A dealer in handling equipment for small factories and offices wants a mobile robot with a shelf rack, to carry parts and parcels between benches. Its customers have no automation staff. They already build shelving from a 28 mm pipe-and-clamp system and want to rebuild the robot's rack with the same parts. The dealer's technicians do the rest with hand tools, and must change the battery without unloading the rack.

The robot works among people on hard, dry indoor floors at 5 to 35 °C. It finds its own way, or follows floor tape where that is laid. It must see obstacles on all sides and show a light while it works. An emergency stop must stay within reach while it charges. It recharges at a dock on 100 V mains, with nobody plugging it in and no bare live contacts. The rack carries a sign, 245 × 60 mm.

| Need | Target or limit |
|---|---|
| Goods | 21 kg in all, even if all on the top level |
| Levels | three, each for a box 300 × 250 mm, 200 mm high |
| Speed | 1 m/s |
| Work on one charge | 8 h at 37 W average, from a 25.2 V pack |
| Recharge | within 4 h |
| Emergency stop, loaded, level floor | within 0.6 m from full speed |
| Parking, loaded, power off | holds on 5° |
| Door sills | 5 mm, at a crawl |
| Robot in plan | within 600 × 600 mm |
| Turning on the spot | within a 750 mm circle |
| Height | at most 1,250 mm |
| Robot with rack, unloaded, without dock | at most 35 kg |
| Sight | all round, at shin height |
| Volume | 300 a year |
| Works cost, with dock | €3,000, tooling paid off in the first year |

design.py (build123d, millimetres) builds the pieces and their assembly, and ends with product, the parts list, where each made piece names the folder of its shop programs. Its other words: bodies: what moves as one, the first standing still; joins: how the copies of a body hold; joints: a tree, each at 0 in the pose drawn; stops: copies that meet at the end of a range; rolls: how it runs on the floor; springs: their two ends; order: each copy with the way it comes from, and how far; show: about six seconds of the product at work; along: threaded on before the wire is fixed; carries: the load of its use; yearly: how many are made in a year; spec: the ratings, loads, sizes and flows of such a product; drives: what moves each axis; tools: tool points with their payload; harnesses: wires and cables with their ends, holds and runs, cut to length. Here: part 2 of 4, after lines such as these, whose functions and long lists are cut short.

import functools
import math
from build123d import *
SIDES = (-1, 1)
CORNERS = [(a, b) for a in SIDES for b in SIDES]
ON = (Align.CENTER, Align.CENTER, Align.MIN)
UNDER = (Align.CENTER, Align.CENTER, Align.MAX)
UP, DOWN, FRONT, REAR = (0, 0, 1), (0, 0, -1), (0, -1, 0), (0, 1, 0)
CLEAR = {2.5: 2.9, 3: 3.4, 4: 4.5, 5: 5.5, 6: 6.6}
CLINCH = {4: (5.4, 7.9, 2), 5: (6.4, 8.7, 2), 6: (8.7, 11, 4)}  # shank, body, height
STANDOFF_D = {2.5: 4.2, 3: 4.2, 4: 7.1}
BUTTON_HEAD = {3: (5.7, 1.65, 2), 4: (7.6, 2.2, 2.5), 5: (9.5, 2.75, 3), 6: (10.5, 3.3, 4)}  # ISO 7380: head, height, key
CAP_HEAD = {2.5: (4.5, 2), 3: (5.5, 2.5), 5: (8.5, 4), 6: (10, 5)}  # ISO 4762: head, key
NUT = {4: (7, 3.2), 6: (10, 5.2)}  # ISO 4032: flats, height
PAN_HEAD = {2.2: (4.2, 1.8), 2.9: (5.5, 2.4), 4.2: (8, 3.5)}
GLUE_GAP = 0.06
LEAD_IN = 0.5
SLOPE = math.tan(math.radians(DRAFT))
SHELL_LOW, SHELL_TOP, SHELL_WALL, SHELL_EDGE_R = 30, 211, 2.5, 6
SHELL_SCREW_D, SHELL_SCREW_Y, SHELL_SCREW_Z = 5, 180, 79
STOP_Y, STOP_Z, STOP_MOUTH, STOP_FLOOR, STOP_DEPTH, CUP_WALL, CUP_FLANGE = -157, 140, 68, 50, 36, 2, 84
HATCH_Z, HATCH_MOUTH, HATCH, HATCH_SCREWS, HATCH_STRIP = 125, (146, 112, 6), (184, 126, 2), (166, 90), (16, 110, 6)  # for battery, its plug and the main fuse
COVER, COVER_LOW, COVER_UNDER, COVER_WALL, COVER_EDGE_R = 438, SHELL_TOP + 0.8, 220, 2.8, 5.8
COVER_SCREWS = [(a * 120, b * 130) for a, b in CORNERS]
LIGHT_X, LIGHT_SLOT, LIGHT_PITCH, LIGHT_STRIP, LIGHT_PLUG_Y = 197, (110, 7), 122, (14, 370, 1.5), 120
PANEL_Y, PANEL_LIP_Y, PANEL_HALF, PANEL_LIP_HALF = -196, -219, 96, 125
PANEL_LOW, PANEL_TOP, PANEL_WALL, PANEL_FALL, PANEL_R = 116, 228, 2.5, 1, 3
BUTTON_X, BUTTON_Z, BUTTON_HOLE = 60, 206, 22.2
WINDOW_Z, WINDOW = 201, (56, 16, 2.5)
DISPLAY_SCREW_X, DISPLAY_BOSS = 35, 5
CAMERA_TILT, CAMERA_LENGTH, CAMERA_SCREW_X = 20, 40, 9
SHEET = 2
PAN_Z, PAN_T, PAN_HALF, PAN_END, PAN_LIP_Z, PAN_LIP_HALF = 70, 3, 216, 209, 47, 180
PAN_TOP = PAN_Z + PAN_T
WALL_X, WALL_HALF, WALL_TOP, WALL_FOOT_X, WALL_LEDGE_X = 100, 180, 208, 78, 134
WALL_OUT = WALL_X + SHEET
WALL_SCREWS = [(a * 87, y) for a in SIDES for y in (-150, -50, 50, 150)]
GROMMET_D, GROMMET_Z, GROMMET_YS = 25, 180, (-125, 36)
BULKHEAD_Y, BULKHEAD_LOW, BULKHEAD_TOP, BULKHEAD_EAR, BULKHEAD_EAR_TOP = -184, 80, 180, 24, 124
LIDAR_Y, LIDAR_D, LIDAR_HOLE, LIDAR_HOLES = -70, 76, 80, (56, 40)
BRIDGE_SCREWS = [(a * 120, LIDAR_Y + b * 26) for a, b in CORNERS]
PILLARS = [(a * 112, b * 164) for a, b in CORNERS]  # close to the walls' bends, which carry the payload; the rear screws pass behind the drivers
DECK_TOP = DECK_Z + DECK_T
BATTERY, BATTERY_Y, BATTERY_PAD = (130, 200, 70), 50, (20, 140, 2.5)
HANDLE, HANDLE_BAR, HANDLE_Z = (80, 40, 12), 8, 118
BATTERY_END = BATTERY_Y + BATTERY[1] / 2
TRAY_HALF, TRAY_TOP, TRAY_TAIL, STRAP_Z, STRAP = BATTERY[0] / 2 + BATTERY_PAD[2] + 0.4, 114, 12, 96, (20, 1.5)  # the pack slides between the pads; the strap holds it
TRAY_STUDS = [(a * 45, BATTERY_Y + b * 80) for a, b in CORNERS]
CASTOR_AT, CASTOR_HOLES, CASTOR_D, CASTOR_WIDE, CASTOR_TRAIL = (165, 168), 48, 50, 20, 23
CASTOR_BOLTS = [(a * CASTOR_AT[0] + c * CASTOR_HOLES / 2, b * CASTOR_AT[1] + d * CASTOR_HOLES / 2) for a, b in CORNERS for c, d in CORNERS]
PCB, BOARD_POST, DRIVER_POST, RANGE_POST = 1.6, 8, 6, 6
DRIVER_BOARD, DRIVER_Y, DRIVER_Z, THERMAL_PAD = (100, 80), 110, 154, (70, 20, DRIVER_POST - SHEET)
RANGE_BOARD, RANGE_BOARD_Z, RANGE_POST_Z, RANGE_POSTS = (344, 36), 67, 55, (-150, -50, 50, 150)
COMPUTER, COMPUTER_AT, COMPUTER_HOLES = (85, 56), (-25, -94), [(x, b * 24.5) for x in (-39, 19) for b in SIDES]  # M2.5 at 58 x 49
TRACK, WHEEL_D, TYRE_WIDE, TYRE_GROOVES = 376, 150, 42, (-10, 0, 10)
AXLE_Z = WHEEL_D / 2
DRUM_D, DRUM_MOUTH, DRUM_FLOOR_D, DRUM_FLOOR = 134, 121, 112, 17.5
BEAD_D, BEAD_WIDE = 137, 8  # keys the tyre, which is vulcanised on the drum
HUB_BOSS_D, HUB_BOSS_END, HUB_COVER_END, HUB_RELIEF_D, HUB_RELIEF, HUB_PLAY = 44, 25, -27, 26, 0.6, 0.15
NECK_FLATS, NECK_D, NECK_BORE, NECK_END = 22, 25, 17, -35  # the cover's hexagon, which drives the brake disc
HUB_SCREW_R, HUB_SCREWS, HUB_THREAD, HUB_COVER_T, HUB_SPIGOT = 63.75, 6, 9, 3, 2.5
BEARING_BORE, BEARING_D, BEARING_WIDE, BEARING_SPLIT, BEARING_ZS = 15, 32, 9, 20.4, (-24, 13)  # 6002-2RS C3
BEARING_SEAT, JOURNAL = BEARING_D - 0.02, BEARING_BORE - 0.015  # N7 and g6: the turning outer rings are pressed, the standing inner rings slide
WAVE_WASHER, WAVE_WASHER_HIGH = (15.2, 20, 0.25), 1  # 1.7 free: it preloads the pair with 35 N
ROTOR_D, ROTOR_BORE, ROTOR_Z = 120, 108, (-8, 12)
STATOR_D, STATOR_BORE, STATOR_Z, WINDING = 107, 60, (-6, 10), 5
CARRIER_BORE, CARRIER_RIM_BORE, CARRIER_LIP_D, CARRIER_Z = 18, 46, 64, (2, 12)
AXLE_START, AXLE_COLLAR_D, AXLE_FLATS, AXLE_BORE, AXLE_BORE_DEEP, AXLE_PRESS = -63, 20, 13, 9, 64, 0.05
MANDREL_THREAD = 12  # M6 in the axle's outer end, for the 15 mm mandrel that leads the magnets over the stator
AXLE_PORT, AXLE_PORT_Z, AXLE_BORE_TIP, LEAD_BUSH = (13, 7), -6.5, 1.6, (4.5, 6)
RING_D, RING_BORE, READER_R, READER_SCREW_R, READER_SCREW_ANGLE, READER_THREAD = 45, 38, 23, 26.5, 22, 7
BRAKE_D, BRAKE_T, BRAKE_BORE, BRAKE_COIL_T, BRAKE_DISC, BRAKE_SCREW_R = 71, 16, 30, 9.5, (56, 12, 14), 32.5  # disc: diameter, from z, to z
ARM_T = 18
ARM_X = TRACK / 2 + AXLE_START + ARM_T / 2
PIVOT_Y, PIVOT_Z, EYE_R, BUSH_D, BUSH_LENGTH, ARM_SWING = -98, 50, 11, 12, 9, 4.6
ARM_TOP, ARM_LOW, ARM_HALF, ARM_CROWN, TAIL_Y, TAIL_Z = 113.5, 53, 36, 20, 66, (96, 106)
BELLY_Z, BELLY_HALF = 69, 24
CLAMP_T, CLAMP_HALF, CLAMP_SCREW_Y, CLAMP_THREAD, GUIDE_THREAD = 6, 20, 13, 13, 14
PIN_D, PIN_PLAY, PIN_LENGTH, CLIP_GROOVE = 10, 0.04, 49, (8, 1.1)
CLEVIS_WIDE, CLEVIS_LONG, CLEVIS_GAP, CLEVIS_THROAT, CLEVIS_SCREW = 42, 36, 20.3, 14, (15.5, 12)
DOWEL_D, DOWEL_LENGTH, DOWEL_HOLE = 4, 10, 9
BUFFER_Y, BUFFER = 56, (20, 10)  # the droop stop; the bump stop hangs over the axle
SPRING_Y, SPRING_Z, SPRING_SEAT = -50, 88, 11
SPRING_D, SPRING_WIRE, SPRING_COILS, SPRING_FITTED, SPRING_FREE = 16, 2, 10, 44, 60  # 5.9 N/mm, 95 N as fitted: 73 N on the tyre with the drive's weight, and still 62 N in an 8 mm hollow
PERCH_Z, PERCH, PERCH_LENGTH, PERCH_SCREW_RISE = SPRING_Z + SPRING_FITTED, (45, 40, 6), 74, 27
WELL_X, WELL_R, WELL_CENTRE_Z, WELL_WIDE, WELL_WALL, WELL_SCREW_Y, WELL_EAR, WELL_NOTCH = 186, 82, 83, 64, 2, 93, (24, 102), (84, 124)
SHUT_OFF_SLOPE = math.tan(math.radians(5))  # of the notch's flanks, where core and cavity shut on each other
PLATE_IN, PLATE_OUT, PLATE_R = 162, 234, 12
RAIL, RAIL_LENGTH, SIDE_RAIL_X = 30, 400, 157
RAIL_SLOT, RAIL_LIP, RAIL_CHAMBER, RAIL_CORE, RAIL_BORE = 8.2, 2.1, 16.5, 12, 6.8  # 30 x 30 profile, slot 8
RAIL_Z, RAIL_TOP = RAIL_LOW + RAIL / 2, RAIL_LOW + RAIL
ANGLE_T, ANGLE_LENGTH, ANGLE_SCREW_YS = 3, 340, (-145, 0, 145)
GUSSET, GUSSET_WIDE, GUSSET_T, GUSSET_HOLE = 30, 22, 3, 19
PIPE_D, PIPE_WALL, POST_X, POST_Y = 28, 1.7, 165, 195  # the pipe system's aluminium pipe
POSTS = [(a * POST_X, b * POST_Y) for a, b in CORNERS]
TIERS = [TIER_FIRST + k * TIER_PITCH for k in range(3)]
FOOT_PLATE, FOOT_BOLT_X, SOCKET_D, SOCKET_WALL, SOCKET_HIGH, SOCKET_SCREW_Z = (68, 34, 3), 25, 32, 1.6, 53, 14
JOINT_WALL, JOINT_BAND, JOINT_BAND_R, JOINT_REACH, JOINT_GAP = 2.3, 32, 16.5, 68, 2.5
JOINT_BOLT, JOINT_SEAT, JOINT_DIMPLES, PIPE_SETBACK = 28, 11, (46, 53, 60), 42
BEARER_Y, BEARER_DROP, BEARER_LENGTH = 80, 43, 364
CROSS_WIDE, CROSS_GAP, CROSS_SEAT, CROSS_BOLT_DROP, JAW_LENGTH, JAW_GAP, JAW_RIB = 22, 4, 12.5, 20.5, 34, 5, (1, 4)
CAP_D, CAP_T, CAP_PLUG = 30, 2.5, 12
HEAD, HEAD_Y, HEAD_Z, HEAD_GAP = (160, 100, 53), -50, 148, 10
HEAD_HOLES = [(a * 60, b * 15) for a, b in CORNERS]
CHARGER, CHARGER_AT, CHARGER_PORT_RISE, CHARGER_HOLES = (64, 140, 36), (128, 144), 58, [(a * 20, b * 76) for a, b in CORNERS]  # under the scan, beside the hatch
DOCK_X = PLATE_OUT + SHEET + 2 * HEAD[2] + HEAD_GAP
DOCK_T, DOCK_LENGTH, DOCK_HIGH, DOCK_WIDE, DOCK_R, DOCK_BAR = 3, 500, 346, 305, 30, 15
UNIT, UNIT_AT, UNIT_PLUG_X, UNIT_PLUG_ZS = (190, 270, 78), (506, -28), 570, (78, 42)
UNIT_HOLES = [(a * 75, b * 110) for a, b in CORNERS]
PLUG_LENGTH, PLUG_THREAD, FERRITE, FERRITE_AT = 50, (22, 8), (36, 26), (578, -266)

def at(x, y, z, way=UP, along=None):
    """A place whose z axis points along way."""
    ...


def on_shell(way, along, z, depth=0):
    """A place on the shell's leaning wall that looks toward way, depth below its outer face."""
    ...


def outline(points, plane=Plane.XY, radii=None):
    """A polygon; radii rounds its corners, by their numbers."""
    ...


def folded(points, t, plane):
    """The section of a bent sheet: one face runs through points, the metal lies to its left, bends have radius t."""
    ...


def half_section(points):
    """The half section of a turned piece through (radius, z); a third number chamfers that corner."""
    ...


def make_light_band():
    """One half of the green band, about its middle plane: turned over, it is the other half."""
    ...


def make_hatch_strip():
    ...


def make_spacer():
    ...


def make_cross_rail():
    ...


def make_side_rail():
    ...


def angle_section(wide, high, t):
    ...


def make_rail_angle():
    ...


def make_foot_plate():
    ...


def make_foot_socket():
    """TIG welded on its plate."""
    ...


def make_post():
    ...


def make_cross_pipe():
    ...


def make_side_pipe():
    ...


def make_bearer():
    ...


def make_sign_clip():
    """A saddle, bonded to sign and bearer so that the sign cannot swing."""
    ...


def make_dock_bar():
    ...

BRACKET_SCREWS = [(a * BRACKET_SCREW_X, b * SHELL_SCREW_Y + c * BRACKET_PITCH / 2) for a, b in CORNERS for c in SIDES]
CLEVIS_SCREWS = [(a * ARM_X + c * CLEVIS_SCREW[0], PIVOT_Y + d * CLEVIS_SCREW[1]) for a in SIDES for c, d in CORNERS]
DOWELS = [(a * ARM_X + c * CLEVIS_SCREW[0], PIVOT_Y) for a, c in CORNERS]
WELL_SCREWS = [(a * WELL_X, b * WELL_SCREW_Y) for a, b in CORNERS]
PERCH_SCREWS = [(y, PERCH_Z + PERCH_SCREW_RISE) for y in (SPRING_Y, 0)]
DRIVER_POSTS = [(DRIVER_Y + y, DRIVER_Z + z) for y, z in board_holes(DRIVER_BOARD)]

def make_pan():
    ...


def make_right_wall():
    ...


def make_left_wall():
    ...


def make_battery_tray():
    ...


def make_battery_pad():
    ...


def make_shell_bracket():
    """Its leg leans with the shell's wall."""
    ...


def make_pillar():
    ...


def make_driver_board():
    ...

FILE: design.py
# ---------------------------------------------------------------- hub motor

def make_axle():
    r, seat, inner, outer = JOURNAL / 2, (CARRIER_BORE + AXLE_PRESS) / 2, BEARING_ZS[0] + BEARING_WIDE, BEARING_ZS[1]
    with BuildPart() as axle:
        revolve(half_section([(0, AXLE_START), (r, AXLE_START, LEAD_IN), (r, inner), (AXLE_COLLAR_D / 2, inner), (AXLE_COLLAR_D / 2, CARRIER_Z[0]), (seat, CARRIER_Z[0]),
                              (seat, outer - WAVE_WASHER_HIGH, LEAD_IN), (r, outer - WAVE_WASHER_HIGH), (r, outer + BEARING_WIDE, LEAD_IN), (0, outer + BEARING_WIDE)]), Axis.Z)
        with Locations((0, 0, outer + BEARING_WIDE)):
            Hole(3, MANDREL_THREAD)  # M6
        with Locations(at(0, 0, AXLE_START, DOWN)):  # the leads' way
            CounterSinkHole(AXLE_BORE / 2, AXLE_BORE / 2 + LEAD_IN, AXLE_BORE_DEEP, 90)
        with Locations((0, 0, AXLE_START + AXLE_BORE_DEEP)):
            Cone(AXLE_BORE / 2, 0, AXLE_BORE_TIP, align=ON, mode=Mode.SUBTRACT)
        with BuildSketch(Plane.XZ):
            with Locations((0, AXLE_PORT_Z)):
                SlotOverall(*AXLE_PORT, rotation=90)
        extrude(amount=AXLE_COLLAR_D, both=True, mode=Mode.SUBTRACT)
        with Locations(*[(0, b * (AXLE_FLATS + 4) / 2, AXLE_START) for b in SIDES]):  # flats for the reaction torque
            Box(BEARING_BORE, 4, ARM_T, align=ON, mode=Mode.SUBTRACT)
    return axle.part


READER_SCREWS = [(a * READER_SCREW_R * math.sin(math.radians(READER_SCREW_ANGLE)), -READER_SCREW_R * math.cos(math.radians(READER_SCREW_ANGLE))) for a in SIDES]


def make_stator_carrier():
    (low, top), rim = CARRIER_Z, (STATOR_BORE - GLUE_GAP) / 2
    with BuildPart() as carrier:
        revolve(half_section([(CARRIER_BORE / 2, low, LEAD_IN), (CARRIER_RIM_BORE / 2, low), (CARRIER_RIM_BORE / 2, STATOR_Z[0], LEAD_IN), (rim, STATOR_Z[0], LEAD_IN), (rim, STATOR_Z[1]),
                              (CARRIER_LIP_D / 2, STATOR_Z[1]), (CARRIER_LIP_D / 2, top, LEAD_IN), (CARRIER_BORE / 2, top)]), Axis.Z)
        with Locations(*[at(x, y, STATOR_Z[0], DOWN) for x, y in READER_SCREWS]):
            Hole(1.25, READER_THREAD)  # M2.5
    return carrier.part


def make_drum():
    """Open in the middle, for the mandrel, for a puller and for driving the bearing out."""
    half, seat, bead = TYRE_WIDE / 2, BEARING_ZS[1], BEAD_WIDE / 2
    bore, back = (ROTOR_D + GLUE_GAP) / 2, seat + BEARING_WIDE
    with BuildPart() as drum:
        revolve(half_section([(NECK_BORE / 2, HUB_BOSS_END), (HUB_BOSS_D / 2, HUB_BOSS_END, 1), (HUB_BOSS_D / 2, half), (DRUM_D / 2, half), (DRUM_D / 2, bead), (BEAD_D / 2, bead, LEAD_IN),
                              (BEAD_D / 2, -bead, LEAD_IN), (DRUM_D / 2, -bead), (DRUM_D / 2, -half), (DRUM_MOUTH / 2, -half, 0.3),
                              (DRUM_MOUTH / 2, ROTOR_Z[0] - 2), (bore, ROTOR_Z[0] - 1), (bore, ROTOR_Z[1]), (DRUM_FLOOR_D / 2, ROTOR_Z[1]), (DRUM_FLOOR_D / 2, DRUM_FLOOR),
                              (HUB_BOSS_D / 2, DRUM_FLOOR), (HUB_BOSS_D / 2, seat), (BEARING_SEAT / 2, seat, LEAD_IN), (BEARING_SEAT / 2, back), (HUB_RELIEF_D / 2, back),
                              (HUB_RELIEF_D / 2, back + HUB_RELIEF), (NECK_BORE / 2, back + HUB_RELIEF)]), Axis.Z)
        with Locations(at(0, 0, -half, DOWN)):
            with PolarLocations(HUB_SCREW_R, HUB_SCREWS):
                Hole(1.5, HUB_THREAD)  # M3
    return drum.part


def make_hub_cover():
    face, seat = -TYRE_WIDE / 2, BEARING_ZS[0]
    spigot, boss = (DRUM_MOUTH - HUB_PLAY) / 2, (RING_BORE - GLUE_GAP) / 2
    with BuildPart() as cover:
        revolve(half_section([(NECK_BORE / 2, NECK_END), (NECK_D / 2, NECK_END, 1), (NECK_D / 2, HUB_COVER_END),
                              (HUB_BOSS_D / 2, HUB_COVER_END, 1), (HUB_BOSS_D / 2, face - HUB_COVER_T), (DRUM_D / 2, face - HUB_COVER_T, 0.3), (DRUM_D / 2, face),
                              (spigot, face), (spigot, face + HUB_SPIGOT, 0.3), (DRUM_FLOOR_D / 2, face + HUB_SPIGOT), (DRUM_FLOOR_D / 2, face), (HUB_BOSS_D / 2, face),
                              (HUB_BOSS_D / 2, face + HUB_SPIGOT), (boss, face + HUB_SPIGOT), (boss, seat + BEARING_WIDE, LEAD_IN),
                              (BEARING_SEAT / 2, seat + BEARING_WIDE, LEAD_IN), (BEARING_SEAT / 2, seat), (HUB_RELIEF_D / 2, seat), (HUB_RELIEF_D / 2, seat - HUB_RELIEF), (NECK_BORE / 2, seat - HUB_RELIEF)]), Axis.Z)
        with BuildSketch(Plane.XY.offset(NECK_END)):
            Circle(NECK_D)
            RegularPolygon(NECK_FLATS / 2, 6, major_radius=False, mode=Mode.SUBTRACT)
        extrude(amount=HUB_COVER_END - NECK_END, mode=Mode.SUBTRACT)
        with PolarLocations(HUB_SCREW_R, HUB_SCREWS):
            Hole(CLEAR[3] / 2)
    return cover.part


def make_tyre():
    r, half, bore, bead = WHEEL_D / 2, TYRE_WIDE / 2, DRUM_D / 2, BEAD_WIDE / 2
    tread = [p for z in TYRE_GROOVES for p in ((r, z - 1.5), (r - 1.5, z - 0.8), (r - 1.5, z + 0.8), (r, z + 1.5))]
    with BuildPart() as tyre:
        revolve(outline([(bore, -half), (r, -half), *tread, (r, half), (bore, half)], Plane.XZ, {1: 5, len(tread) + 2: 5}), Axis.Z)
        revolve(half_section([(bore, -bead), (BEAD_D / 2, -bead, LEAD_IN), (BEAD_D / 2, bead, LEAD_IN), (bore, bead)]), Axis.Z, mode=Mode.SUBTRACT)
    return tyre.part


# ---------------------------------------------------------------- suspension

BRAKE_HOLES = [(p.position.X, p.position.Y) for p in PolarLocations(BRAKE_SCREW_R, 3, 90)]


def arm_outline():
    """Along the robot and up: eye, the notch for the axle's flats, the tail over the droop stop, the crown under the bump stop, the spring's seat."""
    notch, roof, eye, seat = BEARING_BORE / 2 + 0.08, AXLE_Z + AXLE_FLATS / 2, PIVOT_Y - EYE_R, SPRING_Y - SPRING_SEAT
    corners = [(eye, PIVOT_Z - EYE_R, 10), (PIVOT_Y + EYE_R, PIVOT_Z - EYE_R, 20),
               (-BELLY_HALF, ARM_LOW, 2), (-BELLY_HALF, BELLY_Z, 3.5), (-notch, BELLY_Z, 0.5), (-notch, roof, 3.5), (notch, roof, 3.5), (notch, BELLY_Z, 0.5), (BELLY_HALF, BELLY_Z, 3.5), (BELLY_HALF, ARM_LOW, 2),
               (ARM_HALF, ARM_LOW, 8), (ARM_HALF, TAIL_Z[0], 8), (TAIL_Y, TAIL_Z[0], 2), (TAIL_Y, TAIL_Z[1], 2), (ARM_CROWN, ARM_TOP, 20), (-ARM_CROWN, ARM_TOP, 8),
               (-ARM_HALF, SPRING_Z, 6), (seat, SPRING_Z, 2), (seat - 8, PIVOT_Z + EYE_R, 6), (eye, PIVOT_Z + EYE_R, 10)]
    return outline([corner[:2] for corner in corners], Plane.XY, {k: corner[2] for k, corner in enumerate(corners)})


def make_arm():
    with BuildPart() as arm:
        extrude(arm_outline(), ARM_T / 2, both=True)
        with Locations((PIVOT_Y, PIVOT_Z)):
            Hole(BUSH_D / 2)  # H7
        chamfer([e for e in arm.edges().filter_by(GeomType.CIRCLE) if e.is_closed], LEAD_IN)
        with Locations(*[(y, AXLE_Z + z) for y, z in BRAKE_HOLES]):
            Hole(1.5)  # M3 from both faces: one arm serves left and right
        with Locations(*[at(b * CLAMP_SCREW_Y, BELLY_Z, 0, FRONT) for b in SIDES]):
            Hole(2.5, CLAMP_THREAD)  # M5
        with Locations(at(SPRING_Y, SPRING_Z, 0, REAR)):
            Hole(3, GUIDE_THREAD)  # M6
    return arm.part


def make_axle_clamp():
    with BuildPart() as clamp:
        with BuildSketch():
            RectangleRounded(ARM_T - 1, 2 * CLAMP_HALF, 3)
            with GridLocations(0, 2 * CLAMP_SCREW_Y, 1, 2):
                Circle(CLEAR[5] / 2, mode=Mode.SUBTRACT)
        extrude(amount=CLAMP_T)
    return clamp.part


def make_clevis():
    """About the pivot, which runs along x; it hangs under the pan on four screws and two dowels."""
    top = PAN_Z - PIVOT_Z
    with BuildPart() as clevis:
        with BuildSketch(Plane.XY.offset(top)):
            RectangleRounded(CLEVIS_WIDE, CLEVIS_LONG, 3)
        extrude(amount=-top - EYE_R)
        with Locations((0, 0, CLEVIS_THROAT)):
            Box(CLEVIS_GAP, CLEVIS_LONG, CLEVIS_THROAT + EYE_R, align=UNDER, mode=Mode.SUBTRACT)
        with Locations(*[at(a * CLEVIS_WIDE / 2, 0, 0, (a, 0, 0)) for a in SIDES]):
            CounterSinkHole(PIN_D / 2, PIN_D / 2 + LEAD_IN, CLEVIS_WIDE / 2, 90)  # H7, reamed in line
        with GridLocations(2 * CLEVIS_SCREW[0], 2 * CLEVIS_SCREW[1], 2, 2):
            Hole(CLEAR[5] / 2)
        with Locations(*[(a * CLEVIS_SCREW[0], 0, top) for a in SIDES]):
            Hole(DOWEL_D / 2, DOWEL_HOLE)  # H7
    return clevis.part


def make_pivot_pin():
    with BuildPart() as pin:
        Cylinder((PIN_D - PIN_PLAY) / 2, PIN_LENGTH)
        chamfer(pin.edges().filter_by(GeomType.CIRCLE), LEAD_IN)
        for a in SIDES:  # DIN 6799 grooves
            with BuildSketch(Plane.XY.offset(a * CLEVIS_WIDE / 2)):
                Circle(PIN_D)
                Circle(CLIP_GROOVE[0] / 2, mode=Mode.SUBTRACT)
            extrude(amount=a * CLIP_GROOVE[1], mode=Mode.SUBTRACT)
    return pin.part


def make_spring_perch():
    with BuildPart() as perch:
        extrude(angle_section(*PERCH), PERCH_LENGTH / 2, both=True)
        with Locations(*[(ARM_X - WALL_OUT, b * SPRING_Y / 2, PERCH[2]) for b in SIDES]):
            Hole(3, PERCH[2])  # M6, for guide screw and buffer
        with Locations(*[at(PERCH[2], b * SPRING_Y / 2, PERCH_SCREW_RISE, (1, 0, 0)) for b in SIDES]):
            Hole(CLEAR[5] / 2, PERCH[2])
    return perch.part


def make_spring():
    with BuildPart() as spring:
        Cylinder(SPRING_D / 2, SPRING_FITTED, align=ON)
        Hole(SPRING_D / 2 - SPRING_WIRE)
    return spring.part


def well_body(inset):
    """The wheel well from z = 0, the pan's top; with an inset, the room in it."""
    r, rise, half, lean = WELL_R - inset, WELL_CENTRE_Z - PAN_TOP, WELL_WIDE / 2 - inset, math.radians(3)
    y, z, high = r * math.cos(lean), rise + r * math.sin(lean), rise + WELL_R + 5
    with BuildPart() as body:
        with BuildSketch(Plane.YZ):
            with BuildLine():
                ThreePointArc((y, z), (0, rise + r), (-y, z))
                Polyline((-y, z), (-y - z * math.tan(lean), 0), (y + z * math.tan(lean), 0), (y, z))
            make_face()
        extrude(amount=WELL_WIDE, both=True)
        extrude(outline([(-half, 0), (half, 0), (half - high * SLOPE, high), (high * SLOPE - half, high)], Plane.XZ), 2 * WELL_R, both=True, mode=Mode.INTERSECT)
        fillet([e for e in body.edges() if abs(e.center().X) > half / 2 and e.center().Z > 1], 3 - inset)
    return body.part


def well_notch():
    """The brake's way through the well's inner side, toward -x."""
    half, high = WELL_NOTCH[0] / 2, WELL_NOTCH[1] - PAN_TOP
    foot = half + high * SHUT_OFF_SLOPE
    return outline([(-foot, 0), (foot, 0), (half, high), (-half, high)], Plane.YZ, {2: 30, 3: 30})


def make_wheel_well():
    with BuildPart() as well:
        add(well_body(0))
        with BuildSketch():
            RectangleRounded(WELL_EAR[0], 2 * WELL_EAR[1], 6)
            with GridLocations(0, 2 * WELL_SCREW_Y, 1, 2):
                Circle(CLEAR[4] / 2, mode=Mode.SUBTRACT)
        extrude(amount=WELL_WALL + 0.5)
        add(well_body(WELL_WALL), mode=Mode.SUBTRACT)
        extrude(well_notch(), WELL_WIDE, dir=(-1, 0, 0), mode=Mode.SUBTRACT)
    return well.part


# ---------------------------------------------------------------- standard parts

def shank(d, length, tip):
    return [(d / 2, 0), (d / 2, tip - length), (d / 2 - tip, -length), (0, -length)]


@functools.cache
def make_button_screw(d, length):
    head, high, key = BUTTON_HEAD[d]
    with BuildPart() as screw:
        with BuildSketch(Plane.XZ):
            with BuildLine():
                Polyline((head / 2, 0.15 * high), (head / 2, 0), *shank(d, length, 0.1 * d), (0, high), (0.62 * key, high))
                RadiusArc((0.62 * key, high), (head / 2, 0.15 * high), 0.55 * head)
            make_face()
        revolve(axis=Axis.Z)
        with BuildSketch(Plane.XY.offset(high)):
            RegularPolygon(key / 2, 6, major_radius=False)
        extrude(amount=-0.6 * high, mode=Mode.SUBTRACT)
    return screw.part


@functools.cache
def make_cap_screw(d, length):
    head, key = CAP_HEAD[d]
    with BuildPart() as screw:
        revolve(half_section([(0, d), (head / 2, d, 0.08 * d), (head / 2, 0), *shank(d, length, 0.1 * d)]), Axis.Z)
        with BuildSketch(Plane.XY.offset(d)):
            RegularPolygon(key / 2, 6, major_radius=False)
        extrude(amount=-0.55 * d, mode=Mode.SUBTRACT)
    return screw.part


@functools.cache
def make_dowel():
    with BuildPart() as dowel:
        Cylinder(DOWEL_D / 2, DOWEL_LENGTH, align=ON)
        chamfer(dowel.edges().filter_by(GeomType.CIRCLE), 0.4)
    return dowel.part


@functools.cache
def make_wave_washer():
    """Three waves, drawn 0.2 into the ring that it presses."""
    bore, d, t = WAVE_WASHER
    wave, turns = (WAVE_WASHER_HIGH + 0.2 - t) / 2, [math.radians(10 * k) for k in range(36)]
    rims = [Edge.make_spline([(r * math.cos(a), r * math.sin(a), wave + wave * math.cos(3 * a)) for a in turns], periodic=True) for r in (bore / 2, d / 2)]
    with BuildPart() as washer:
        extrude(Face.make_surface_from_curves(*rims), t, dir=UP)
    return washer.part


@functools.cache
def make_tapping_screw(d, length):
    head, high = PAN_HEAD[d]
    with BuildPart() as screw:
        revolve(outline([(0, high), (head / 2, high), (head / 2, 0), (d / 2, 0), (d / 2, 0.8 * d - length), (0.1 * d, -length), (0, -length)], Plane.XZ, {1: 0.6 * high}), Axis.Z)
        with Locations(Pos(0, 0, high), Pos(0, 0, high) * Rot(0, 0, 90)):
            Box(0.5 * head, 0.14 * head, high, mode=Mode.SUBTRACT)
    return screw.part


@functools.cache
def make_nut(d, flats, high):
    with BuildPart() as nut:
        with BuildSketch():
            RegularPolygon(flats / 2, 6, major_radius=False)
            Circle(d / 2, mode=Mode.SUBTRACT)
        extrude(amount=high)
    return nut.part


@functools.cache
def make_sleeve(bore, *steps):
    """A plain round part from steps of (diameter, from z, to z)."""
    with BuildPart() as sleeve:
        for d, low, top in steps:
            with Locations((0, 0, low)):
                Cylinder(d / 2, top - low, align=ON)
        if bore:
            Hole(bore / 2)
    return sleeve.part


def make_clinch_nut(d):
    return make_sleeve(d, (CLINCH[d][0], -0.9, 0), (CLINCH[d][1], 0, CLINCH[d][2]))


def make_standoff(d, length):
    return make_sleeve(d, (STANDOFF_D[d], 0, length))


def make_grommet(hole, bore, panel):
    return make_sleeve(bore, (hole + 6, 0, 2), (hole, -panel, 0), (hole + 3, -panel - 2, -panel))


@functools.cache
def make_e_clip():
    with BuildPart() as clip:
        with BuildSketch():
            Circle(8)
            Circle(CLIP_GROOVE[0] / 2, mode=Mode.SUBTRACT)
            Rectangle(6.8, 9, align=(Align.CENTER, Align.MAX), mode=Mode.SUBTRACT)
        extrude(amount=1)
    return clip.part


@functools.cache
def make_slot_nut():
    """Sliding nut for slot 8: z = 0 is the rail's face, the slot runs along x."""
    with BuildPart() as nut:
        extrude(outline([(y, z - RAIL_LIP) for y, z in ((-8, 0), (-8, -2.4), (-6.2, -4.2), (6.2, -4.2), (8, -2.4), (8, 0), (3.9, 0), (3.9, 1.6), (-3.9, 1.6), (-3.9, 0))], Plane.YZ), 8, both=True)
        Hole(3)
    return nut.part


@functools.cache
def make_gusset():
    with BuildPart() as gusset:
        extrude(outline([(0, 0), (GUSSET, 0), (GUSSET, GUSSET_T), (GUSSET_T, GUSSET), (0, GUSSET)]), GUSSET_WIDE / 2, both=True)
        with Locations((GUSSET_T, GUSSET_T)):
            Box(GUSSET, GUSSET, GUSSET_WIDE - 2 * GUSSET_T, align=(Align.MIN, Align.MIN, Align.CENTER), mode=Mode.SUBTRACT)
        with Locations(at(GUSSET_HOLE, GUSSET_T, 0, REAR), at(GUSSET_T, GUSSET_HOLE, 0, (1, 0, 0))):
            Hole(CLEAR[6] / 2, GUSSET_T)
    return gusset.part


@functools.cache
def make_buffer():
    with BuildPart() as buffer:
        Cone(BUFFER[0] / 2, 0.4 * BUFFER[0], BUFFER[1], align=ON)
        fillet(buffer.edges().sort_by(Axis.Z)[-1], 1.5)
        Cylinder(3, 10, align=UNDER)
    return buffer.part


# ---------------------------------------------------------------- bought pressed-steel joints and caps of the 28 mm pipe system

def joint_arms(side):
    """The frames of a corner joint's two arms, 45 degrees to each side of +x: x along the pipe, z toward the half on that side (1 inner, -1 outer)."""
    return [Rot(0, 0, 45 * s) * Rot(90 * s * side, 0, 0) for s in SIDES]


def joint_seats(side, depth=0):
    return [arm * Pos(JOINT_BOLT, 0, JOINT_SEAT - depth) for arm in joint_arms(side)]


def post_band(radius, side):
    """Round the post; the outer half's flanks open by 3 degrees, so that it goes on."""
    lean, far = math.radians(3), 30
    x, y = -radius * math.sin(lean), radius * math.cos(lean)
    with BuildSketch() as band:
        if side > 0:
            with Locations(Rot(0, 0, 180)):
                Circle(radius)
        else:
            with BuildLine():
                ThreePointArc((x, y), (-radius, 0), (x, -y))
                Polyline((x, -y), (x + far, -y - far * math.tan(lean)), (x + far, y + far * math.tan(lean)), (x, y))
            make_face()
    return band.sketch


def make_corner_half(side):
    crown, arms, tip, far = PIPE_D / 2 + JOINT_WALL, joint_arms(side), side * JOINT_GAP * math.sqrt(2), 2 * JOINT_REACH
    with BuildPart() as room:
        with Locations(*[arm * Pos(6, 0, 0) * Rot(0, 90, 0) for arm in arms]):
            Cylinder(PIPE_D / 2, JOINT_REACH, align=ON)
        with Locations(*joint_seats(side, JOINT_WALL)):
            Cone(8, 13.6, 7, align=ON, mode=Mode.SUBTRACT)
        extrude(post_band(PIPE_D / 2, side), JOINT_BAND, both=True)
    with BuildPart() as half:
        extrude(post_band(JOINT_BAND_R, side), JOINT_BAND / 2, both=True)
        with Locations(*[arm * Rot(0, 90, 0) for arm in arms]):
            Cylinder(crown, JOINT_REACH, align=ON)
        extrude(outline([(tip, 0), (tip + far, -far), (tip + far, far)]), JOINT_BAND, both=True, mode=Mode.SUBTRACT if side < 0 else Mode.INTERSECT)
        Box(far, far, JOINT_BAND, mode=Mode.INTERSECT)
        add(room.part, mode=Mode.SUBTRACT)
        with Locations(*joint_seats(side)):  # sunk bolt seats
            Cone(7.5, 12, 6, align=ON, mode=Mode.SUBTRACT)
            Hole(CLEAR[6] / 2, 2 * JOINT_WALL)
        for arm in arms:  # grip dimples
            with BuildSketch(Plane(arm * Rot(90, 0, 0))):
                with Locations(*[(x, crown) for x in JOINT_DIMPLES]):
                    Polygon((-0.6, -1), (0.6, -1), (3, 1), (-3, 1), align=None)
            extrude(amount=10, both=True, mode=Mode.SUBTRACT)
        if side < 0:
            with Locations(*[arm * Rot(0, -20, 0) * Pos(0, 0, JOINT_BAND_R - 1) for arm in arms]):
                Cone(1.5, 4, 1.5, align=ON, mode=Mode.SUBTRACT)
    return half.part


CROSSING_SEAT = at(CROSS_SEAT, 0, -CROSS_BOLT_DROP, (1, 0, 0))
CROSS_WEDGE = [(CROSS_SEAT - 3.5, JAW_GAP + 1), (CROSS_GAP, JAW_GAP + 3.5)]  # the flank on which a strap bears on a jaw's neck


def jaw_neck(z, rib=0):
    """The section of a jaw's neck; with rib, that of the rib by which it hangs in the straps."""
    half = [(CROSS_WEDGE[0][0], JAW_GAP), *[(x, y + rib) for x, y in CROSS_WEDGE]]
    return outline([*half, *[(-x, y) for x, y in half[::-1]]], Plane.XY.offset(z))


def make_crossing_strap():
    """One bolt draws two straps round the side pipe (along y); their flanks hook two jaws and wedge them shut on the bearer (along x)."""
    crown, back = PIPE_D / 2 + JOINT_WALL, CROSS_SEAT - JOINT_WALL
    half = [(back, JAW_GAP), *CROSS_WEDGE, (CROSS_GAP, CROSS_WIDE / 2 - 0.2), (CROSS_SEAT, JAW_GAP + 2)]
    with BuildPart() as strap:
        Cylinder(crown, CROSS_WIDE, rotation=(90, 0, 180))
        Torus(crown + 2, 3, rotation=(90, 0, 180), mode=Mode.SUBTRACT)  # grip bead
        split(bisect_by=Plane.YZ.offset(CROSS_GAP))
        extrude(outline([*half, *[(x, -y) for x, y in half[::-1]]], Plane.XY.offset(-CROSS_BOLT_DROP - 6)), 19, dir=UP)
        Cylinder(PIPE_D / 2, 2 * CROSS_WIDE, rotation=(90, 0, 180), mode=Mode.SUBTRACT)
        for turn in (0, 180):
            extrude(Rot(0, 0, turn) * jaw_neck(-CROSS_BOLT_DROP, JAW_RIB[0]), JAW_RIB[1] / 2, both=True, mode=Mode.SUBTRACT)
        with Locations(CROSSING_SEAT):
            Hole(CLEAR[6] / 2, 2 * JOINT_WALL)
    return strap.part


def make_crossing_jaw():
    crown, bearer = PIPE_D / 2 + JOINT_WALL, at(0, 0, -BEARER_DROP, (1, 0, 0), FRONT)
    with BuildPart() as jaw:
        with Locations(bearer):
            Cylinder(crown, JAW_LENGTH)
            with Locations((-crown - 2, 0, 0)):  # grip bead
                Cylinder(3, JAW_LENGTH, mode=Mode.SUBTRACT)
        split(bisect_by=Plane.ZX.offset(JAW_GAP))
        extrude(jaw_neck(-BEARER_DROP), BEARER_DROP - crown - 0.2, dir=UP)
        extrude(jaw_neck(-CROSS_BOLT_DROP, JAW_RIB[0]), JAW_RIB[1] / 2, both=True)
        with Locations(bearer):
            Cylinder(PIPE_D / 2, JAW_LENGTH, mode=Mode.SUBTRACT)
    return jaw.part


def make_pipe_cap():
    plug = PIPE_D / 2 - PIPE_WALL
    with BuildPart() as cap:
        revolve(outline([(0, CAP_T), (CAP_D / 2 - 0.1, CAP_T), (CAP_D / 2, 0), (plug, 0), (plug, 1 - CAP_PLUG), (plug - 0.7, -CAP_PLUG), (plug - 1.8, -CAP_PLUG),
                         (plug - 2.1, 0.5), (0, 0.5)], Plane.XZ, {1: 1.5, 7: 0.8}), Axis.Z)
    return cap.part


# ---------------------------------------------------------------- bought units

@functools.cache
def make_castor_plate():
    with BuildPart() as plate:
        with BuildSketch():
            RectangleRounded(60, 60, 5)
            with GridLocations(CASTOR_HOLES, CASTOR_HOLES, 2, 2):
                Circle(3.1, mode=Mode.SUBTRACT)
        extrude(amount=-2)
        revolve(half_section([(0, -2), (14.4, -2), (18.4, -5.6), (4, -5.6), (4, -12.2), (5.8, -12.2), (3.6, -14), (0, -14)]), Axis.Z)  # upper race and king pin
    return plate.part


CASTOR_AXLE = at(-CASTOR_TRAIL, 0, CASTOR_D / 2 - PAN_Z, REAR)


@functools.cache
def make_castor_fork():
    axle = CASTOR_AXLE.position
    with BuildPart() as fork:
        extrude(folded([(14.5, -PAN_Z), (14.5, -10), (-14.5, -10), (-14.5, -PAN_Z)], 2, Plane.YZ), CASTOR_D, both=True)
        extrude(outline([(20, -9), (-19, -9), (axle.X - 12, axle.Z - 16), (20, -19)], Plane.XZ, {2: 7.5}), CASTOR_D, both=True, mode=Mode.INTERSECT)
        with Locations((0, 0, -10)):  # lower race
            Cone(20, 18.4, 4.3, align=ON)
            Cylinder(4.1, 12, mode=Mode.SUBTRACT)
        with Locations(CASTOR_AXLE):
            Cylinder(3, 34)
        for a in SIDES:  # bolt head and nut
            with BuildSketch(Plane(CASTOR_AXLE).offset(a * 14.5)):
                RegularPolygon(5, 6, major_radius=False)
            extrude(amount=a * 4)
    return fork.part


@functools.cache
def make_castor_wheel():
    half = [(3.1, 12.3), (7.4, 12.3), (7.4, 4), (16.5, 4), (16.5, CASTOR_WIDE / 2), (CASTOR_D / 2, CASTOR_WIDE / 2)]
    with BuildPart() as wheel:
        revolve(outline([*half, *[(r, -z) for r, z in half[::-1]]], Plane.XZ, {5: 3, 6: 3}), Axis.Z)
    return wheel.part


STATOR_LEAD, READER_LEAD = (0, 33, STATOR_Z[0] - 4), (0, -READER_R, STATOR_Z[0] - 3)


@functools.cache
def make_stator():
    (low, top), teeth = STATOR_Z, 27
    with BuildPart() as stator:
        with BuildSketch(Plane.XY.offset(low)):
            Circle(STATOR_D / 2)
            Circle(STATOR_BORE / 2, mode=Mode.SUBTRACT)
            with PolarLocations(STATOR_D / 2, teeth, 180 / teeth):
                Rectangle(3, 2, mode=Mode.SUBTRACT)
        extrude(amount=top - low)
        with Locations((0, 0, (low + top) / 2)):  # a coil on each tooth
            with PolarLocations(43.5, teeth):
                Box(15, 7.5, top - low + 2 * WINDING)
        with Locations(STATOR_LEAD):  # Hall board, where the leads leave
            Box(24, 10, 6, align=(Align.CENTER, Align.MIN, Align.CENTER))
    return stator.part

@functools.cache
def make_magnet_ring():
    with BuildPart() as ring:
        with BuildSketch(Plane.XY.offset(ROTOR_Z[0])):
            Circle(ROTOR_D / 2)
            Circle(ROTOR_BORE / 2, mode=Mode.SUBTRACT)
            with PolarLocations(ROTOR_BORE / 2, 30):
                Rectangle(6, 0.8, mode=Mode.SUBTRACT)
        extrude(amount=ROTOR_Z[1] - ROTOR_Z[0])
    return ring.part


@functools.cache
def make_encoder_reader():
    with BuildPart() as reader:
        with Locations((0, -READER_R, STATOR_Z[0])):
            Box(13, 9, 11.5, align=(Align.CENTER, Align.MAX, Align.MAX))
        with BuildSketch(Plane.XY.offset(STATOR_Z[0])):
            with Locations((0, -READER_R)):
                Rectangle(20, 5, align=(Align.CENTER, Align.MAX))
            with Locations(*READER_SCREWS):
                Circle(3.2)
                Circle(CLEAR[2.5] / 2, mode=Mode.SUBTRACT)
        extrude(amount=-3)
    return reader.part


@functools.cache
def make_brake():
    """Its back lies on z = 0; springs squeeze the disc between armature and end plate unless the coil is fed."""
    low, top = BRAKE_DISC[1:]
    with BuildPart() as brake:
        for start, stop in ((0, low - 0.1), (top + 0.1, BRAKE_T)):  # magnet with armature, end plate
            with Locations((0, 0, start)):
                Cylinder(BRAKE_D / 2, stop - start, align=ON)
        with PolarLocations(BRAKE_SCREW_R, 3, 30):  # spacers
            Cylinder(2.5, BRAKE_T, align=ON)
        Hole(BRAKE_BORE / 2)
        with Locations(*[(x, y, BRAKE_COIL_T) for x, y in BRAKE_HOLES]):
            Cylinder(4, BRAKE_T, align=ON, mode=Mode.SUBTRACT)
            Hole(CLEAR[3] / 2)
    return brake.part


@functools.cache
def make_brake_disc():
    d, low, top = BRAKE_DISC
    with BuildPart() as disc:
        with BuildSketch(Plane.XY.offset(low)):
            Circle(d / 2)
            RegularPolygon(NECK_FLATS / 2 + 0.04, 6, major_radius=False, mode=Mode.SUBTRACT)
        extrude(amount=top - low)
    return disc.part


def make_lidar_base():
    with BuildPart() as base:
        revolve(half_section([(0, 0), (LIDAR_D / 2, 0), (LIDAR_D / 2, 21, 2), (8, 21), (8, 27), (10, 27), (10, 29), (0, 29)]), Axis.Z)
        with Locations(at(0, 0, 0, DOWN)):
            with GridLocations(*LIDAR_HOLES, 2, 2):
                Hole(1.5, 6)
        with Locations((20, 0, 0)):
            Box(6, 14, 2, align=UNDER)  # socket
    return base.part


def make_lidar_head():
    with BuildPart() as head:
        revolve(outline([(0, 29.1), (10.1, 29.1), (10.1, 26.9), (8.1, 26.9), (8.1, 21.3), (LIDAR_D / 2 - 2, 21.3), (LIDAR_D / 2 - 3, 41), (0, 41)], Plane.XZ, {6: 3}), Axis.Z)
        with Locations(*[at(a * 13, -29, 31, FRONT) for a in SIDES]):  # laser and lens
            Cylinder(4.5, 10, align=ON, mode=Mode.SUBTRACT)
    return head.part


def make_camera():
    with BuildPart() as camera:
        with BuildSketch():
            RectangleRounded(30, 26, 3)
        extrude(amount=16)
        Cylinder(11, CAMERA_LENGTH, align=ON)
        with Locations((0, 0, CAMERA_LENGTH)):
            Cone(5, 9.5, 2, align=UNDER, mode=Mode.SUBTRACT)
        with Locations(*[at(a * CAMERA_SCREW_X, 0, 0, DOWN) for a in SIDES]):
            Hole(1.5, 6)
        with Locations((16, 0, 8)):
            Box(2, 10, 5)  # socket
    return camera.part


def make_display():
    """z = 0 is the face of its board that lies on the panel's bosses."""
    with BuildPart() as display:
        with BuildSketch():
            RectangleRounded(2 * DISPLAY_SCREW_X + 6, 22, 1)
            with GridLocations(2 * DISPLAY_SCREW_X, 0, 2, 1):
                Circle(1.25, mode=Mode.SUBTRACT)
        extrude(amount=PCB)
        Box(60, 19, DISPLAY_BOSS - 0.5, align=UNDER)
        Box(10, 5, PCB + 6, align=ON)  # socket
    return display.part


COMPUTER_PORTS = {"usb": (44, -19, 5.5), "header": (-10, 24.5, 10), "aerial": (-34, -8, 3)}


def make_computer():
    with BuildPart() as computer:
        with BuildSketch():
            RectangleRounded(*COMPUTER, 3)
            with Locations(*COMPUTER_HOLES):
                Circle(1.35, mode=Mode.SUBTRACT)
        extrude(amount=PCB)
        for x, y, size in ((35.5, -19, (17, 13, 16)), (35.5, -1, (17, 13, 16)), (33.5, 18, (21, 16, 13.5)), (*COMPUTER_PORTS["header"][:2], (50.8, 5, 8.4)),
                           (*COMPUTER_PORTS["aerial"][:2], (3, 3, 1.4)), (-13, 2, (22, 22, 4))):  # USB, network, header, aerial socket, processor
            with Locations((x, y, PCB)):
                Box(*size, align=ON)
        with Locations((-13, 2, PCB)):
            with GridLocations(4.1, 0, 6, 1):
                Box(1.5, 22, 12, align=ON)  # heat sink
    return computer.part


BATTERY_SOCKET = (51, BATTERY_END + 2, 131)


def make_battery():
    with BuildPart() as battery:
        with Locations((0, BATTERY_Y, PAN_TOP + SHEET)):
            Box(*BATTERY, align=ON)
        fillet(battery.edges(), 4)
        with BuildSketch(Plane.XY.offset(HANDLE_Z)):  # pull handle
            with Locations((0, BATTERY_END)):
                RectangleRounded(HANDLE[0], 2 * HANDLE[1], HANDLE_BAR + 4)
                RectangleRounded(HANDLE[0] - 2 * HANDLE_BAR, 2 * (HANDLE[1] - HANDLE_BAR), 4, mode=Mode.SUBTRACT)
        extrude(amount=HANDLE[2] / 2, both=True)
        with Locations(BATTERY_SOCKET):
            Box(18, 2, 10, align=(Align.CENTER, Align.MAX, Align.CENTER))
    return battery.part


def make_strap():
    long, wide = 2 * (TRAY_HALF + SHEET + STRAP[1]), TRAY_TAIL + STRAP[1]
    with BuildPart() as strap:
        with BuildSketch():
            RectangleRounded(long, wide, 1.6)
            Rectangle(long - 2 * STRAP[1], wide - 2 * STRAP[1], mode=Mode.SUBTRACT)
        extrude(amount=STRAP[0] / 2, both=True)
    return strap.part


@functools.cache
def make_slab(long, wide, high):
    with BuildPart() as slab:
        Box(long, wide, high, align=ON)
    return slab.part


@functools.cache
def make_light_strip():
    with BuildPart() as strip:
        Box(*LIGHT_STRIP, align=UNDER)
        with Locations((0, LIGHT_PLUG_Y, 0)):
            Box(5, 6, 7, align=UNDER)  # socket
        with GridLocations(0, LIGHT_PITCH / 3, 1, 9):
            Box(5, 5, 1.5, align=ON)
    return strip.part


def make_stop_body():
    with BuildPart() as body:
        revolve(outline([(0, -13), (11, -13), (11, 0), (14.75, 0), (14.75, 11), (9.15, 11), (9.15, 5.2), (0, 5.2)], Plane.XZ, {4: 1.2}), Axis.Z)
    return body.part


def make_stop_head():
    with BuildPart() as head:
        revolve(outline([(0, 10.2), (9, 10.2), (9, 20), (20, 20), (20, 39), (0, 39)], Plane.XZ, {3: 1.5, 4: 5}), Axis.Z)
    return head.part


def make_stop_contacts():
    with BuildPart() as contacts:
        with BuildSketch(Plane.XY.offset(-13)):
            RectangleRounded(29.5, 29.5, 2)
        extrude(amount=-6)
        with Locations(*[(a * 5, 0, -19) for a in SIDES]):
            Box(9.7, 38, 28, align=UNDER)
        with Locations(*[(a * 5, b * 19, -39) for a, b in CORNERS]):  # terminals
            Box(4.5, 12, 4.5, mode=Mode.SUBTRACT)
    return contacts.part


@functools.cache
def make_button_body():
    with BuildPart() as body:
        revolve(half_section([(0, -30), (10, -30), (10, -16), (11, -16), (11, 0), (12.5, 0), (12.5, 2.2, 0.8), (7.1, 2.2), (7.1, -3.3), (0, -3.3)]), Axis.Z)
        with Locations(*[(a * 5.5, 0, -30) for a in SIDES]):
            Box(0.5, 2.8, 7, align=UNDER)
    return body.part


HEAD_GLAND = 18


@functools.cache
def make_charging_head():
    """Its back lies on z = 0, its cable leaves toward +x."""
    with BuildPart() as head:
        with BuildSketch():
            RectangleRounded(*HEAD[:2], 6)
        extrude(amount=HEAD[2])
        fillet(head.edges().group_by(Axis.Z)[-1], 3)
        with Locations(at(HEAD[0] / 2, 0, HEAD[2] / 2, (1, 0, 0))):
            Box(56, 30, 3, align=ON)
            Cylinder(9, HEAD_GLAND, align=ON)
        with Locations(*[at(x, y, 0, DOWN) for x, y in HEAD_HOLES]):
            Hole(2.5, 10)
    return head.part


def make_charge_unit():
    with BuildPart() as unit:
        with BuildSketch():
            RectangleRounded(CHARGER[0], CHARGER[1] + 24, 3)
            with Locations(*CHARGER_HOLES):
                Circle(CLEAR[4] / 2, mode=Mode.SUBTRACT)
        extrude(amount=SHEET)
        Box(*CHARGER, align=ON)
        with Locations((0, 0, CHARGER[2])):
            with GridLocations(8, 0, 7, 1):
                Box(5, CHARGER[1], 12, mode=Mode.SUBTRACT)  # fins
        with Locations((0, -CHARGER_PORT_RISE, CHARGER[2] / 2)):
            Box(CHARGER[0] + 6, 18, 14)  # a socket on each long side
    return unit.part


UNIT_MAINS = (-72, 30)


def make_power_unit():
    with BuildPart() as unit:
        Box(*UNIT, align=ON)
        fillet(unit.edges().filter_by(Axis.Y), 2)
        with Locations(*[at(x, y, 0, DOWN) for x, y in UNIT_HOLES]):
            Hole(2.5, 10)
        with Locations(*[at(UNIT_PLUG_X - UNIT_AT[0], -UNIT[1] / 2, z - DOCK_BAR - DOCK_T, FRONT) for z in UNIT_PLUG_ZS]):
            Box(30, 30, 2, align=ON)  # sockets
            Cylinder(PLUG_THREAD[0] / 2, PLUG_THREAD[1] + 2, align=ON)
        with Locations(at(UNIT_MAINS[0], -UNIT[1] / 2, UNIT_MAINS[1], FRONT)):
            Cylinder(7, 8, align=ON)  # cord grip
        with Locations(*[at(x, -UNIT[1] / 2, z, FRONT) for x, z in ((-45, 66), (25, 58), (87, 72), (87, 8))]):
            Cylinder(3, 1.5, align=ON)  # screw heads
        with Locations(at(-5, -UNIT[1] / 2, 30, FRONT)):  # rocker switch in its frame, and two lamps
            Box(30, 16, 1.5, align=ON)
            Box(22, 11, 5, rotation=(0, 8, 0), align=ON)
            with Locations((-6, 26), (6, 26)):
                Cylinder(2, 1.5, align=ON)
    return unit.part


@functools.cache
def make_round_plug():
    with BuildPart() as plug:
        revolve(half_section([(0, 0), (13, 0), (13, 16, 1), (10.5, 16), (10.5, 38), (7.5, 41), (7.5, PLUG_LENGTH, 1), (0, PLUG_LENGTH)]), Axis.Z)
        Cylinder(PLUG_THREAD[0] / 2, PLUG_THREAD[1] + 1, align=ON, mode=Mode.SUBTRACT)
    return plug.part


# ---------------------------------------------------------------- places

HUBS = [at(a * TRACK / 2, 0, AXLE_Z, (a, 0, 0), (0, a, 0)) for a in SIDES]
BRAKES = [hub * Pos(0, 0, AXLE_START + ARM_T) for hub in HUBS]
CASTORS = [Pos(a * CASTOR_AT[0], b * CASTOR_AT[1], PAN_Z) * Rot(0, 0, -90) for a, b in CORNERS]
DRIVERS = [at(a * (WALL_X + DRIVER_POST), DRIVER_Y, DRIVER_Z, (a, 0, 0), (0, a, 0)) for a in SIDES]
SHELL_SEATS = [on_shell((a, 0), b * SHELL_SCREW_Y, SHELL_SCREW_Z) for a, b in CORNERS]
CUP_PLACE = on_shell((-1, 0), STOP_Y, STOP_Z, SHELL_WALL)
STOP_PLACE = CUP_PLACE * Pos(0, 0, -STOP_DEPTH)
HATCH_PLACE = on_shell((0, 1), 0, HATCH_Z)
HATCH_SEATS = [HATCH_PLACE * Pos(a * HATCH_SCREWS[0] / 2, b * HATCH_SCREWS[1] / 2) for a, b in CORNERS]
BUTTONS = [at(a * BUTTON_X, PANEL_Y, BUTTON_Z, FRONT) for a in SIDES]
DISPLAY_PLACE = at(0, PANEL_Y + PANEL_WALL + DISPLAY_BOSS, WINDOW_Z, REAR)
AERIAL_PLACE = at(-50, PANEL_Y + PANEL_WALL, BULKHEAD_TOP + 6, REAR)
RANGE_PLACE = at(0, PAN_T - PAN_END - RANGE_POST, RANGE_BOARD_Z, FRONT)
LIDAR_PLACE = Pos(0, LIDAR_Y, WALL_TOP + SHEET)
RECEIVER_PLACE = at(PLATE_OUT + SHEET, HEAD_Y, HEAD_Z, (1, 0, 0))
SENDER_PLACE = at(DOCK_X, HEAD_Y, HEAD_Z, (-1, 0, 0), FRONT)
CHARGER_PLACE = at(CHARGER_AT[0], PLATE_OUT, CHARGER_AT[1], REAR)
UNIT_PLUGS = [at(UNIT_PLUG_X, UNIT_AT[1] - UNIT[1] / 2 - 2, z, FRONT) for z in UNIT_PLUG_ZS]
FLIP = Rot(180, 0, 0)
GUSSETS = [Pos(a * (SIDE_RAIL_X - RAIL / 2), b * (POST_Y - RAIL / 2), RAIL_Z) * Rot(0, 0, math.degrees(math.atan2(-b, -a)) - 45) for a, b in CORNERS]
GUSSET_SEATS = [g * seat for g in GUSSETS for seat in (at(GUSSET_HOLE, 0, 0, REAR), at(0, GUSSET_HOLE, 0, (1, 0, 0)))]
ANGLE_SEATS = [at(a * (SIDE_RAIL_X + RAIL / 2), y, RAIL_Z, (a, 0, 0)) for a in SIDES for y in ANGLE_SCREW_YS]
FOOT_SEATS = [Pos(x + c * FOOT_BOLT_X, y, RAIL_TOP) for x, y in POSTS for c in SIDES]
JOINTS = [at(a * POST_X, b * POST_Y, z, UP, (-a, -b, 0)) for z in TIERS for a, b in CORNERS]
CROSSINGS = [at(a * POST_X, b * BEARER_Y, z, UP, (-1, 0, 0)) for z in TIERS for b in SIDES for a in SIDES]
TURNED = Rot(0, 0, 180)

if __name__ == "__main__":
    shell_bracket, pillar, driver, axle, carrier, drum, hub_cover, tyre = make_shell_bracket(), make_pillar(), make_driver_board(), make_axle(), make_stator_carrier(), make_drum(), make_hub_cover(), make_tyre()
    arm, axle_clamp, clevis, pin, perch, spring, well = make_arm(), make_axle_clamp(), make_clevis(), make_pivot_pin(), make_spring_perch(), make_spring(), make_wheel_well()
    band, hatch_strip, spacer, cross_rail, side_rail, rail_angle = make_light_band(), make_hatch_strip(), make_spacer(), make_cross_rail(), make_side_rail(), make_rail_angle()
    foot_plate, foot_socket, post, cross_pipe, side_pipe, bearer = make_foot_plate(), make_foot_socket(), make_post(), make_cross_pipe(), make_side_pipe(), make_bearer()
    outer_corner, inner_corner, crossing_strap, crossing_jaw = make_corner_half(-1), make_corner_half(1), make_crossing_strap(), make_crossing_jaw()
    pipe_cap, sign_clip, dock_bar, battery_pad = make_pipe_cap(), make_sign_clip(), make_dock_bar(), make_battery_pad()
    m3, m4, m5, m6 = make_button_screw(3, 6), make_button_screw(4, 8), make_button_screw(5, 10), make_button_screw(6, 10)
    assembly = Compound(children=[
        Pos() * make_pan(),  # Pan-1
        *[Pos(x, y, PAN_TOP) * make_clinch_nut(6) for x, y in CASTOR_BOLTS],  # Castor nut
        *[at(a * ARM_X, BUFFER_Y, PAN_Z, DOWN) * make_clinch_nut(6) for a in SIDES],  # Buffer nut
        *[Pos(x, y, PAN_TOP) * make_clinch_nut(5) for x, y in CLEVIS_SCREWS],  # Clevis nut
        *[Pos(x, y, PAN_TOP) * make_clinch_nut(4) for x, y in BRACKET_SCREWS],  # Bracket nut
        *[at(x, y, PAN_Z, DOWN) * make_clinch_nut(4) for x, y in WELL_SCREWS],  # Well nut
        *[at(x, PAN_T - PAN_END, RANGE_POST_Z, FRONT) * make_standoff(3, RANGE_POST) for x in RANGE_POSTS],  # Range standoff
        *[place * make_castor_plate() for place in CASTORS],  # Castor plate
        *[place * make_castor_fork() for place in CASTORS],  # Castor fork
        *[place * CASTOR_AXLE * make_castor_wheel() for place in CASTORS],  # Castor wheel
        *[at(x, y, PAN_Z - 2, DOWN) * m6 for x, y in CASTOR_BOLTS],  # Castor screw
        *[at(0, b * SHELL_SCREW_Y, 0, UP, (a, 0, 0)) * shell_bracket for a, b in CORNERS],  # Shell bracket
        *[seat * FLIP * Pos(0, 0, SHELL_WALL + SHEET) * make_clinch_nut(4) for seat in SHELL_SEATS],  # Shell nut
        *[at(x, y, PAN_Z - SHEET, DOWN) * m4 for x, y in BRACKET_SCREWS],  # Bracket screw
        Pos() * make_battery_tray(),  # Battery tray-1
        *[at(x, y, PAN_TOP + SHEET, DOWN) * make_sleeve(0, (4, 0, 10)) for x, y in TRAY_STUDS],  # Tray stud
        *[at(x, y, PAN_Z, DOWN) * make_nut(4, *NUT[4]) for x, y in TRAY_STUDS],  # Tray nut
        Pos() * make_left_wall(),  # Left wall-1
        Pos() * make_right_wall(),  # Right wall-1
        *[Pos(x, y, PAN_TOP + SHEET) * make_clinch_nut(5) for x, y in WALL_SCREWS],  # Wall nut
        *[at(x, y, PAN_Z, DOWN) * m5 for x, y in WALL_SCREWS],  # Wall screw
        *[at(a * WALL_X, y, z, (-a, 0, 0)) * make_clinch_nut(5) for a in SIDES for y, z in PERCH_SCREWS],  # Perch nut
        *[at(a * WALL_X, y, z, (a, 0, 0)) * make_standoff(3, DRIVER_POST) for a in SIDES for y, z in DRIVER_POSTS],  # Driver standoff
        *[Pos(x, y, WALL_TOP - SHEET) * make_standoff(4, COVER_UNDER - WALL_TOP + SHEET) for x, y in COVER_SCREWS],  # Cover standoff
        *[at(x, y, WALL_TOP - SHEET, DOWN) * make_clinch_nut(4) for x, y in BRIDGE_SCREWS],  # Bridge nut
        *[at(a * WALL_OUT, y, GROMMET_Z, (a, 0, 0)) * make_grommet(GROMMET_D, 19, SHEET) for a in SIDES for y in GROMMET_YS],  # Wall grommet
        *[Pos(x, y, WALL_TOP) * pillar for x, y in PILLARS],  # Pillar
        *[at(x, y, z, way) * make_button_screw(6, 12) for z, way in ((WALL_TOP - SHEET, DOWN), (DECK_TOP, UP)) for x, y in PILLARS],  # Pillar screw
        *[hub * axle for hub in HUBS],  # Axle
        *[hub * Pos(0, 0, AXLE_START) * make_sleeve(LEAD_BUSH[0], (AXLE_BORE, 0, LEAD_BUSH[1]), (AXLE_FLATS - 1, -2, 0)) for hub in HUBS],  # Lead bush
        *[hub * carrier for hub in HUBS],  # Stator carrier
        *[hub * make_stator() for hub in HUBS],  # Motor stator
        *[hub * make_encoder_reader() for hub in HUBS],  # Encoder reader
        *[hub * at(x, y, STATOR_Z[0] - 3, DOWN) * make_cap_screw(2.5, 8) for hub in HUBS for x, y in READER_SCREWS],  # Reader screw
        *[hub * Pos(0, 0, BEARING_ZS[1] - WAVE_WASHER_HIGH) * make_wave_washer() for hub in HUBS],  # Wave washer
        *[hub * Pos(0, 0, z) * make_sleeve(BEARING_BORE, (BEARING_SPLIT, 0, BEARING_WIDE)) for hub in HUBS for z in BEARING_ZS],  # Bearing inner ring
        *[hub * Pos(0, 0, z) * make_sleeve(BEARING_SPLIT + 0.2, (BEARING_D, 0, BEARING_WIDE)) for hub in HUBS for z in BEARING_ZS],  # Bearing outer ring
        *[hub * drum for hub in HUBS],  # Drum
        *[hub * make_magnet_ring() for hub in HUBS],  # Motor rotor
        *[hub * tyre for hub in HUBS],  # Tyre
        *[hub * hub_cover for hub in HUBS],  # Hub cover
        *[hub * make_sleeve(RING_BORE, (RING_D, HUB_SPIGOT - TYRE_WIDE / 2, HUB_SPIGOT - TYRE_WIDE / 2 + 4)) for hub in HUBS],  # Encoder ring
        *[hub * p * at(0, 0, -TYRE_WIDE / 2 - HUB_COVER_T, DOWN) * make_button_screw(3, 10) for hub in HUBS for p in PolarLocations(HUB_SCREW_R, HUB_SCREWS)],  # Hub screw
        *[at(a * ARM_X, 0, 0, (1, 0, 0)) * arm for a in SIDES],  # Arm
        *[place * make_brake() for place in BRAKES],  # Brake
        *[place * make_brake_disc() for place in BRAKES],  # Brake disc
        *[place * Pos(x, y, BRAKE_COIL_T) * make_cap_screw(3, 16) for place in BRAKES for x, y in BRAKE_HOLES],  # Brake screw
        *[at(a * ARM_X, 0, AXLE_Z - AXLE_FLATS / 2, DOWN) * axle_clamp for a in SIDES],  # Axle clamp
        *[at(a * ARM_X, b * CLAMP_SCREW_Y, AXLE_Z - AXLE_FLATS / 2 - CLAMP_T, DOWN) * make_cap_screw(5, 16) for a, b in CORNERS],  # Clamp screw
        *[at(a * ARM_X + c * ARM_T / 2, PIVOT_Y, PIVOT_Z, (c, 0, 0)) * make_sleeve(PIN_D + 0.04, (BUSH_D, 1 - BUSH_LENGTH, 0), (18, 0, 1)) for a, c in CORNERS],  # Pivot bush
        *[Pos(a * ARM_X, PIVOT_Y, PIVOT_Z) * clevis for a in SIDES],  # Clevis
        *[at(x, y, PAN_TOP, DOWN) * make_dowel() for x, y in DOWELS],  # Clevis dowel
        *[at(a * ARM_X, PIVOT_Y, PIVOT_Z, (1, 0, 0)) * pin for a in SIDES],  # Pivot pin
        *[at(a * ARM_X + c * (CLEVIS_WIDE / 2 + 0.05), PIVOT_Y, PIVOT_Z, (c, 0, 0), (0, c, 0)) * make_e_clip() for a, c in CORNERS],  # Pivot clip
        *[at(x, y, PIVOT_Z - EYE_R, DOWN) * make_cap_screw(5, 40) for x, y in CLEVIS_SCREWS],  # Clevis screw
        *[at(a * ARM_X, y, z, way) * make_buffer() for y, z, way in ((BUFFER_Y, PAN_TOP, UP), (0, PERCH_Z, DOWN)) for a in SIDES],  # Buffer
        *[at(a * ARM_X, SPRING_Y, z, way) * make_cap_screw(6, 8) for z, way in ((SPRING_Z, UP), (PERCH_Z, DOWN)) for a in SIDES],  # Guide screw
        *[Pos(a * ARM_X, SPRING_Y, SPRING_Z) * spring for a in SIDES],  # Spring
        *[at(a * WALL_OUT, SPRING_Y / 2, PERCH_Z, UP, (a, 0, 0)) * perch for a in SIDES],  # Spring perch
        *[at(a * (WALL_OUT + PERCH[2]), y, z, (a, 0, 0)) * m5 for a in SIDES for y, z in PERCH_SCREWS],  # Perch screw
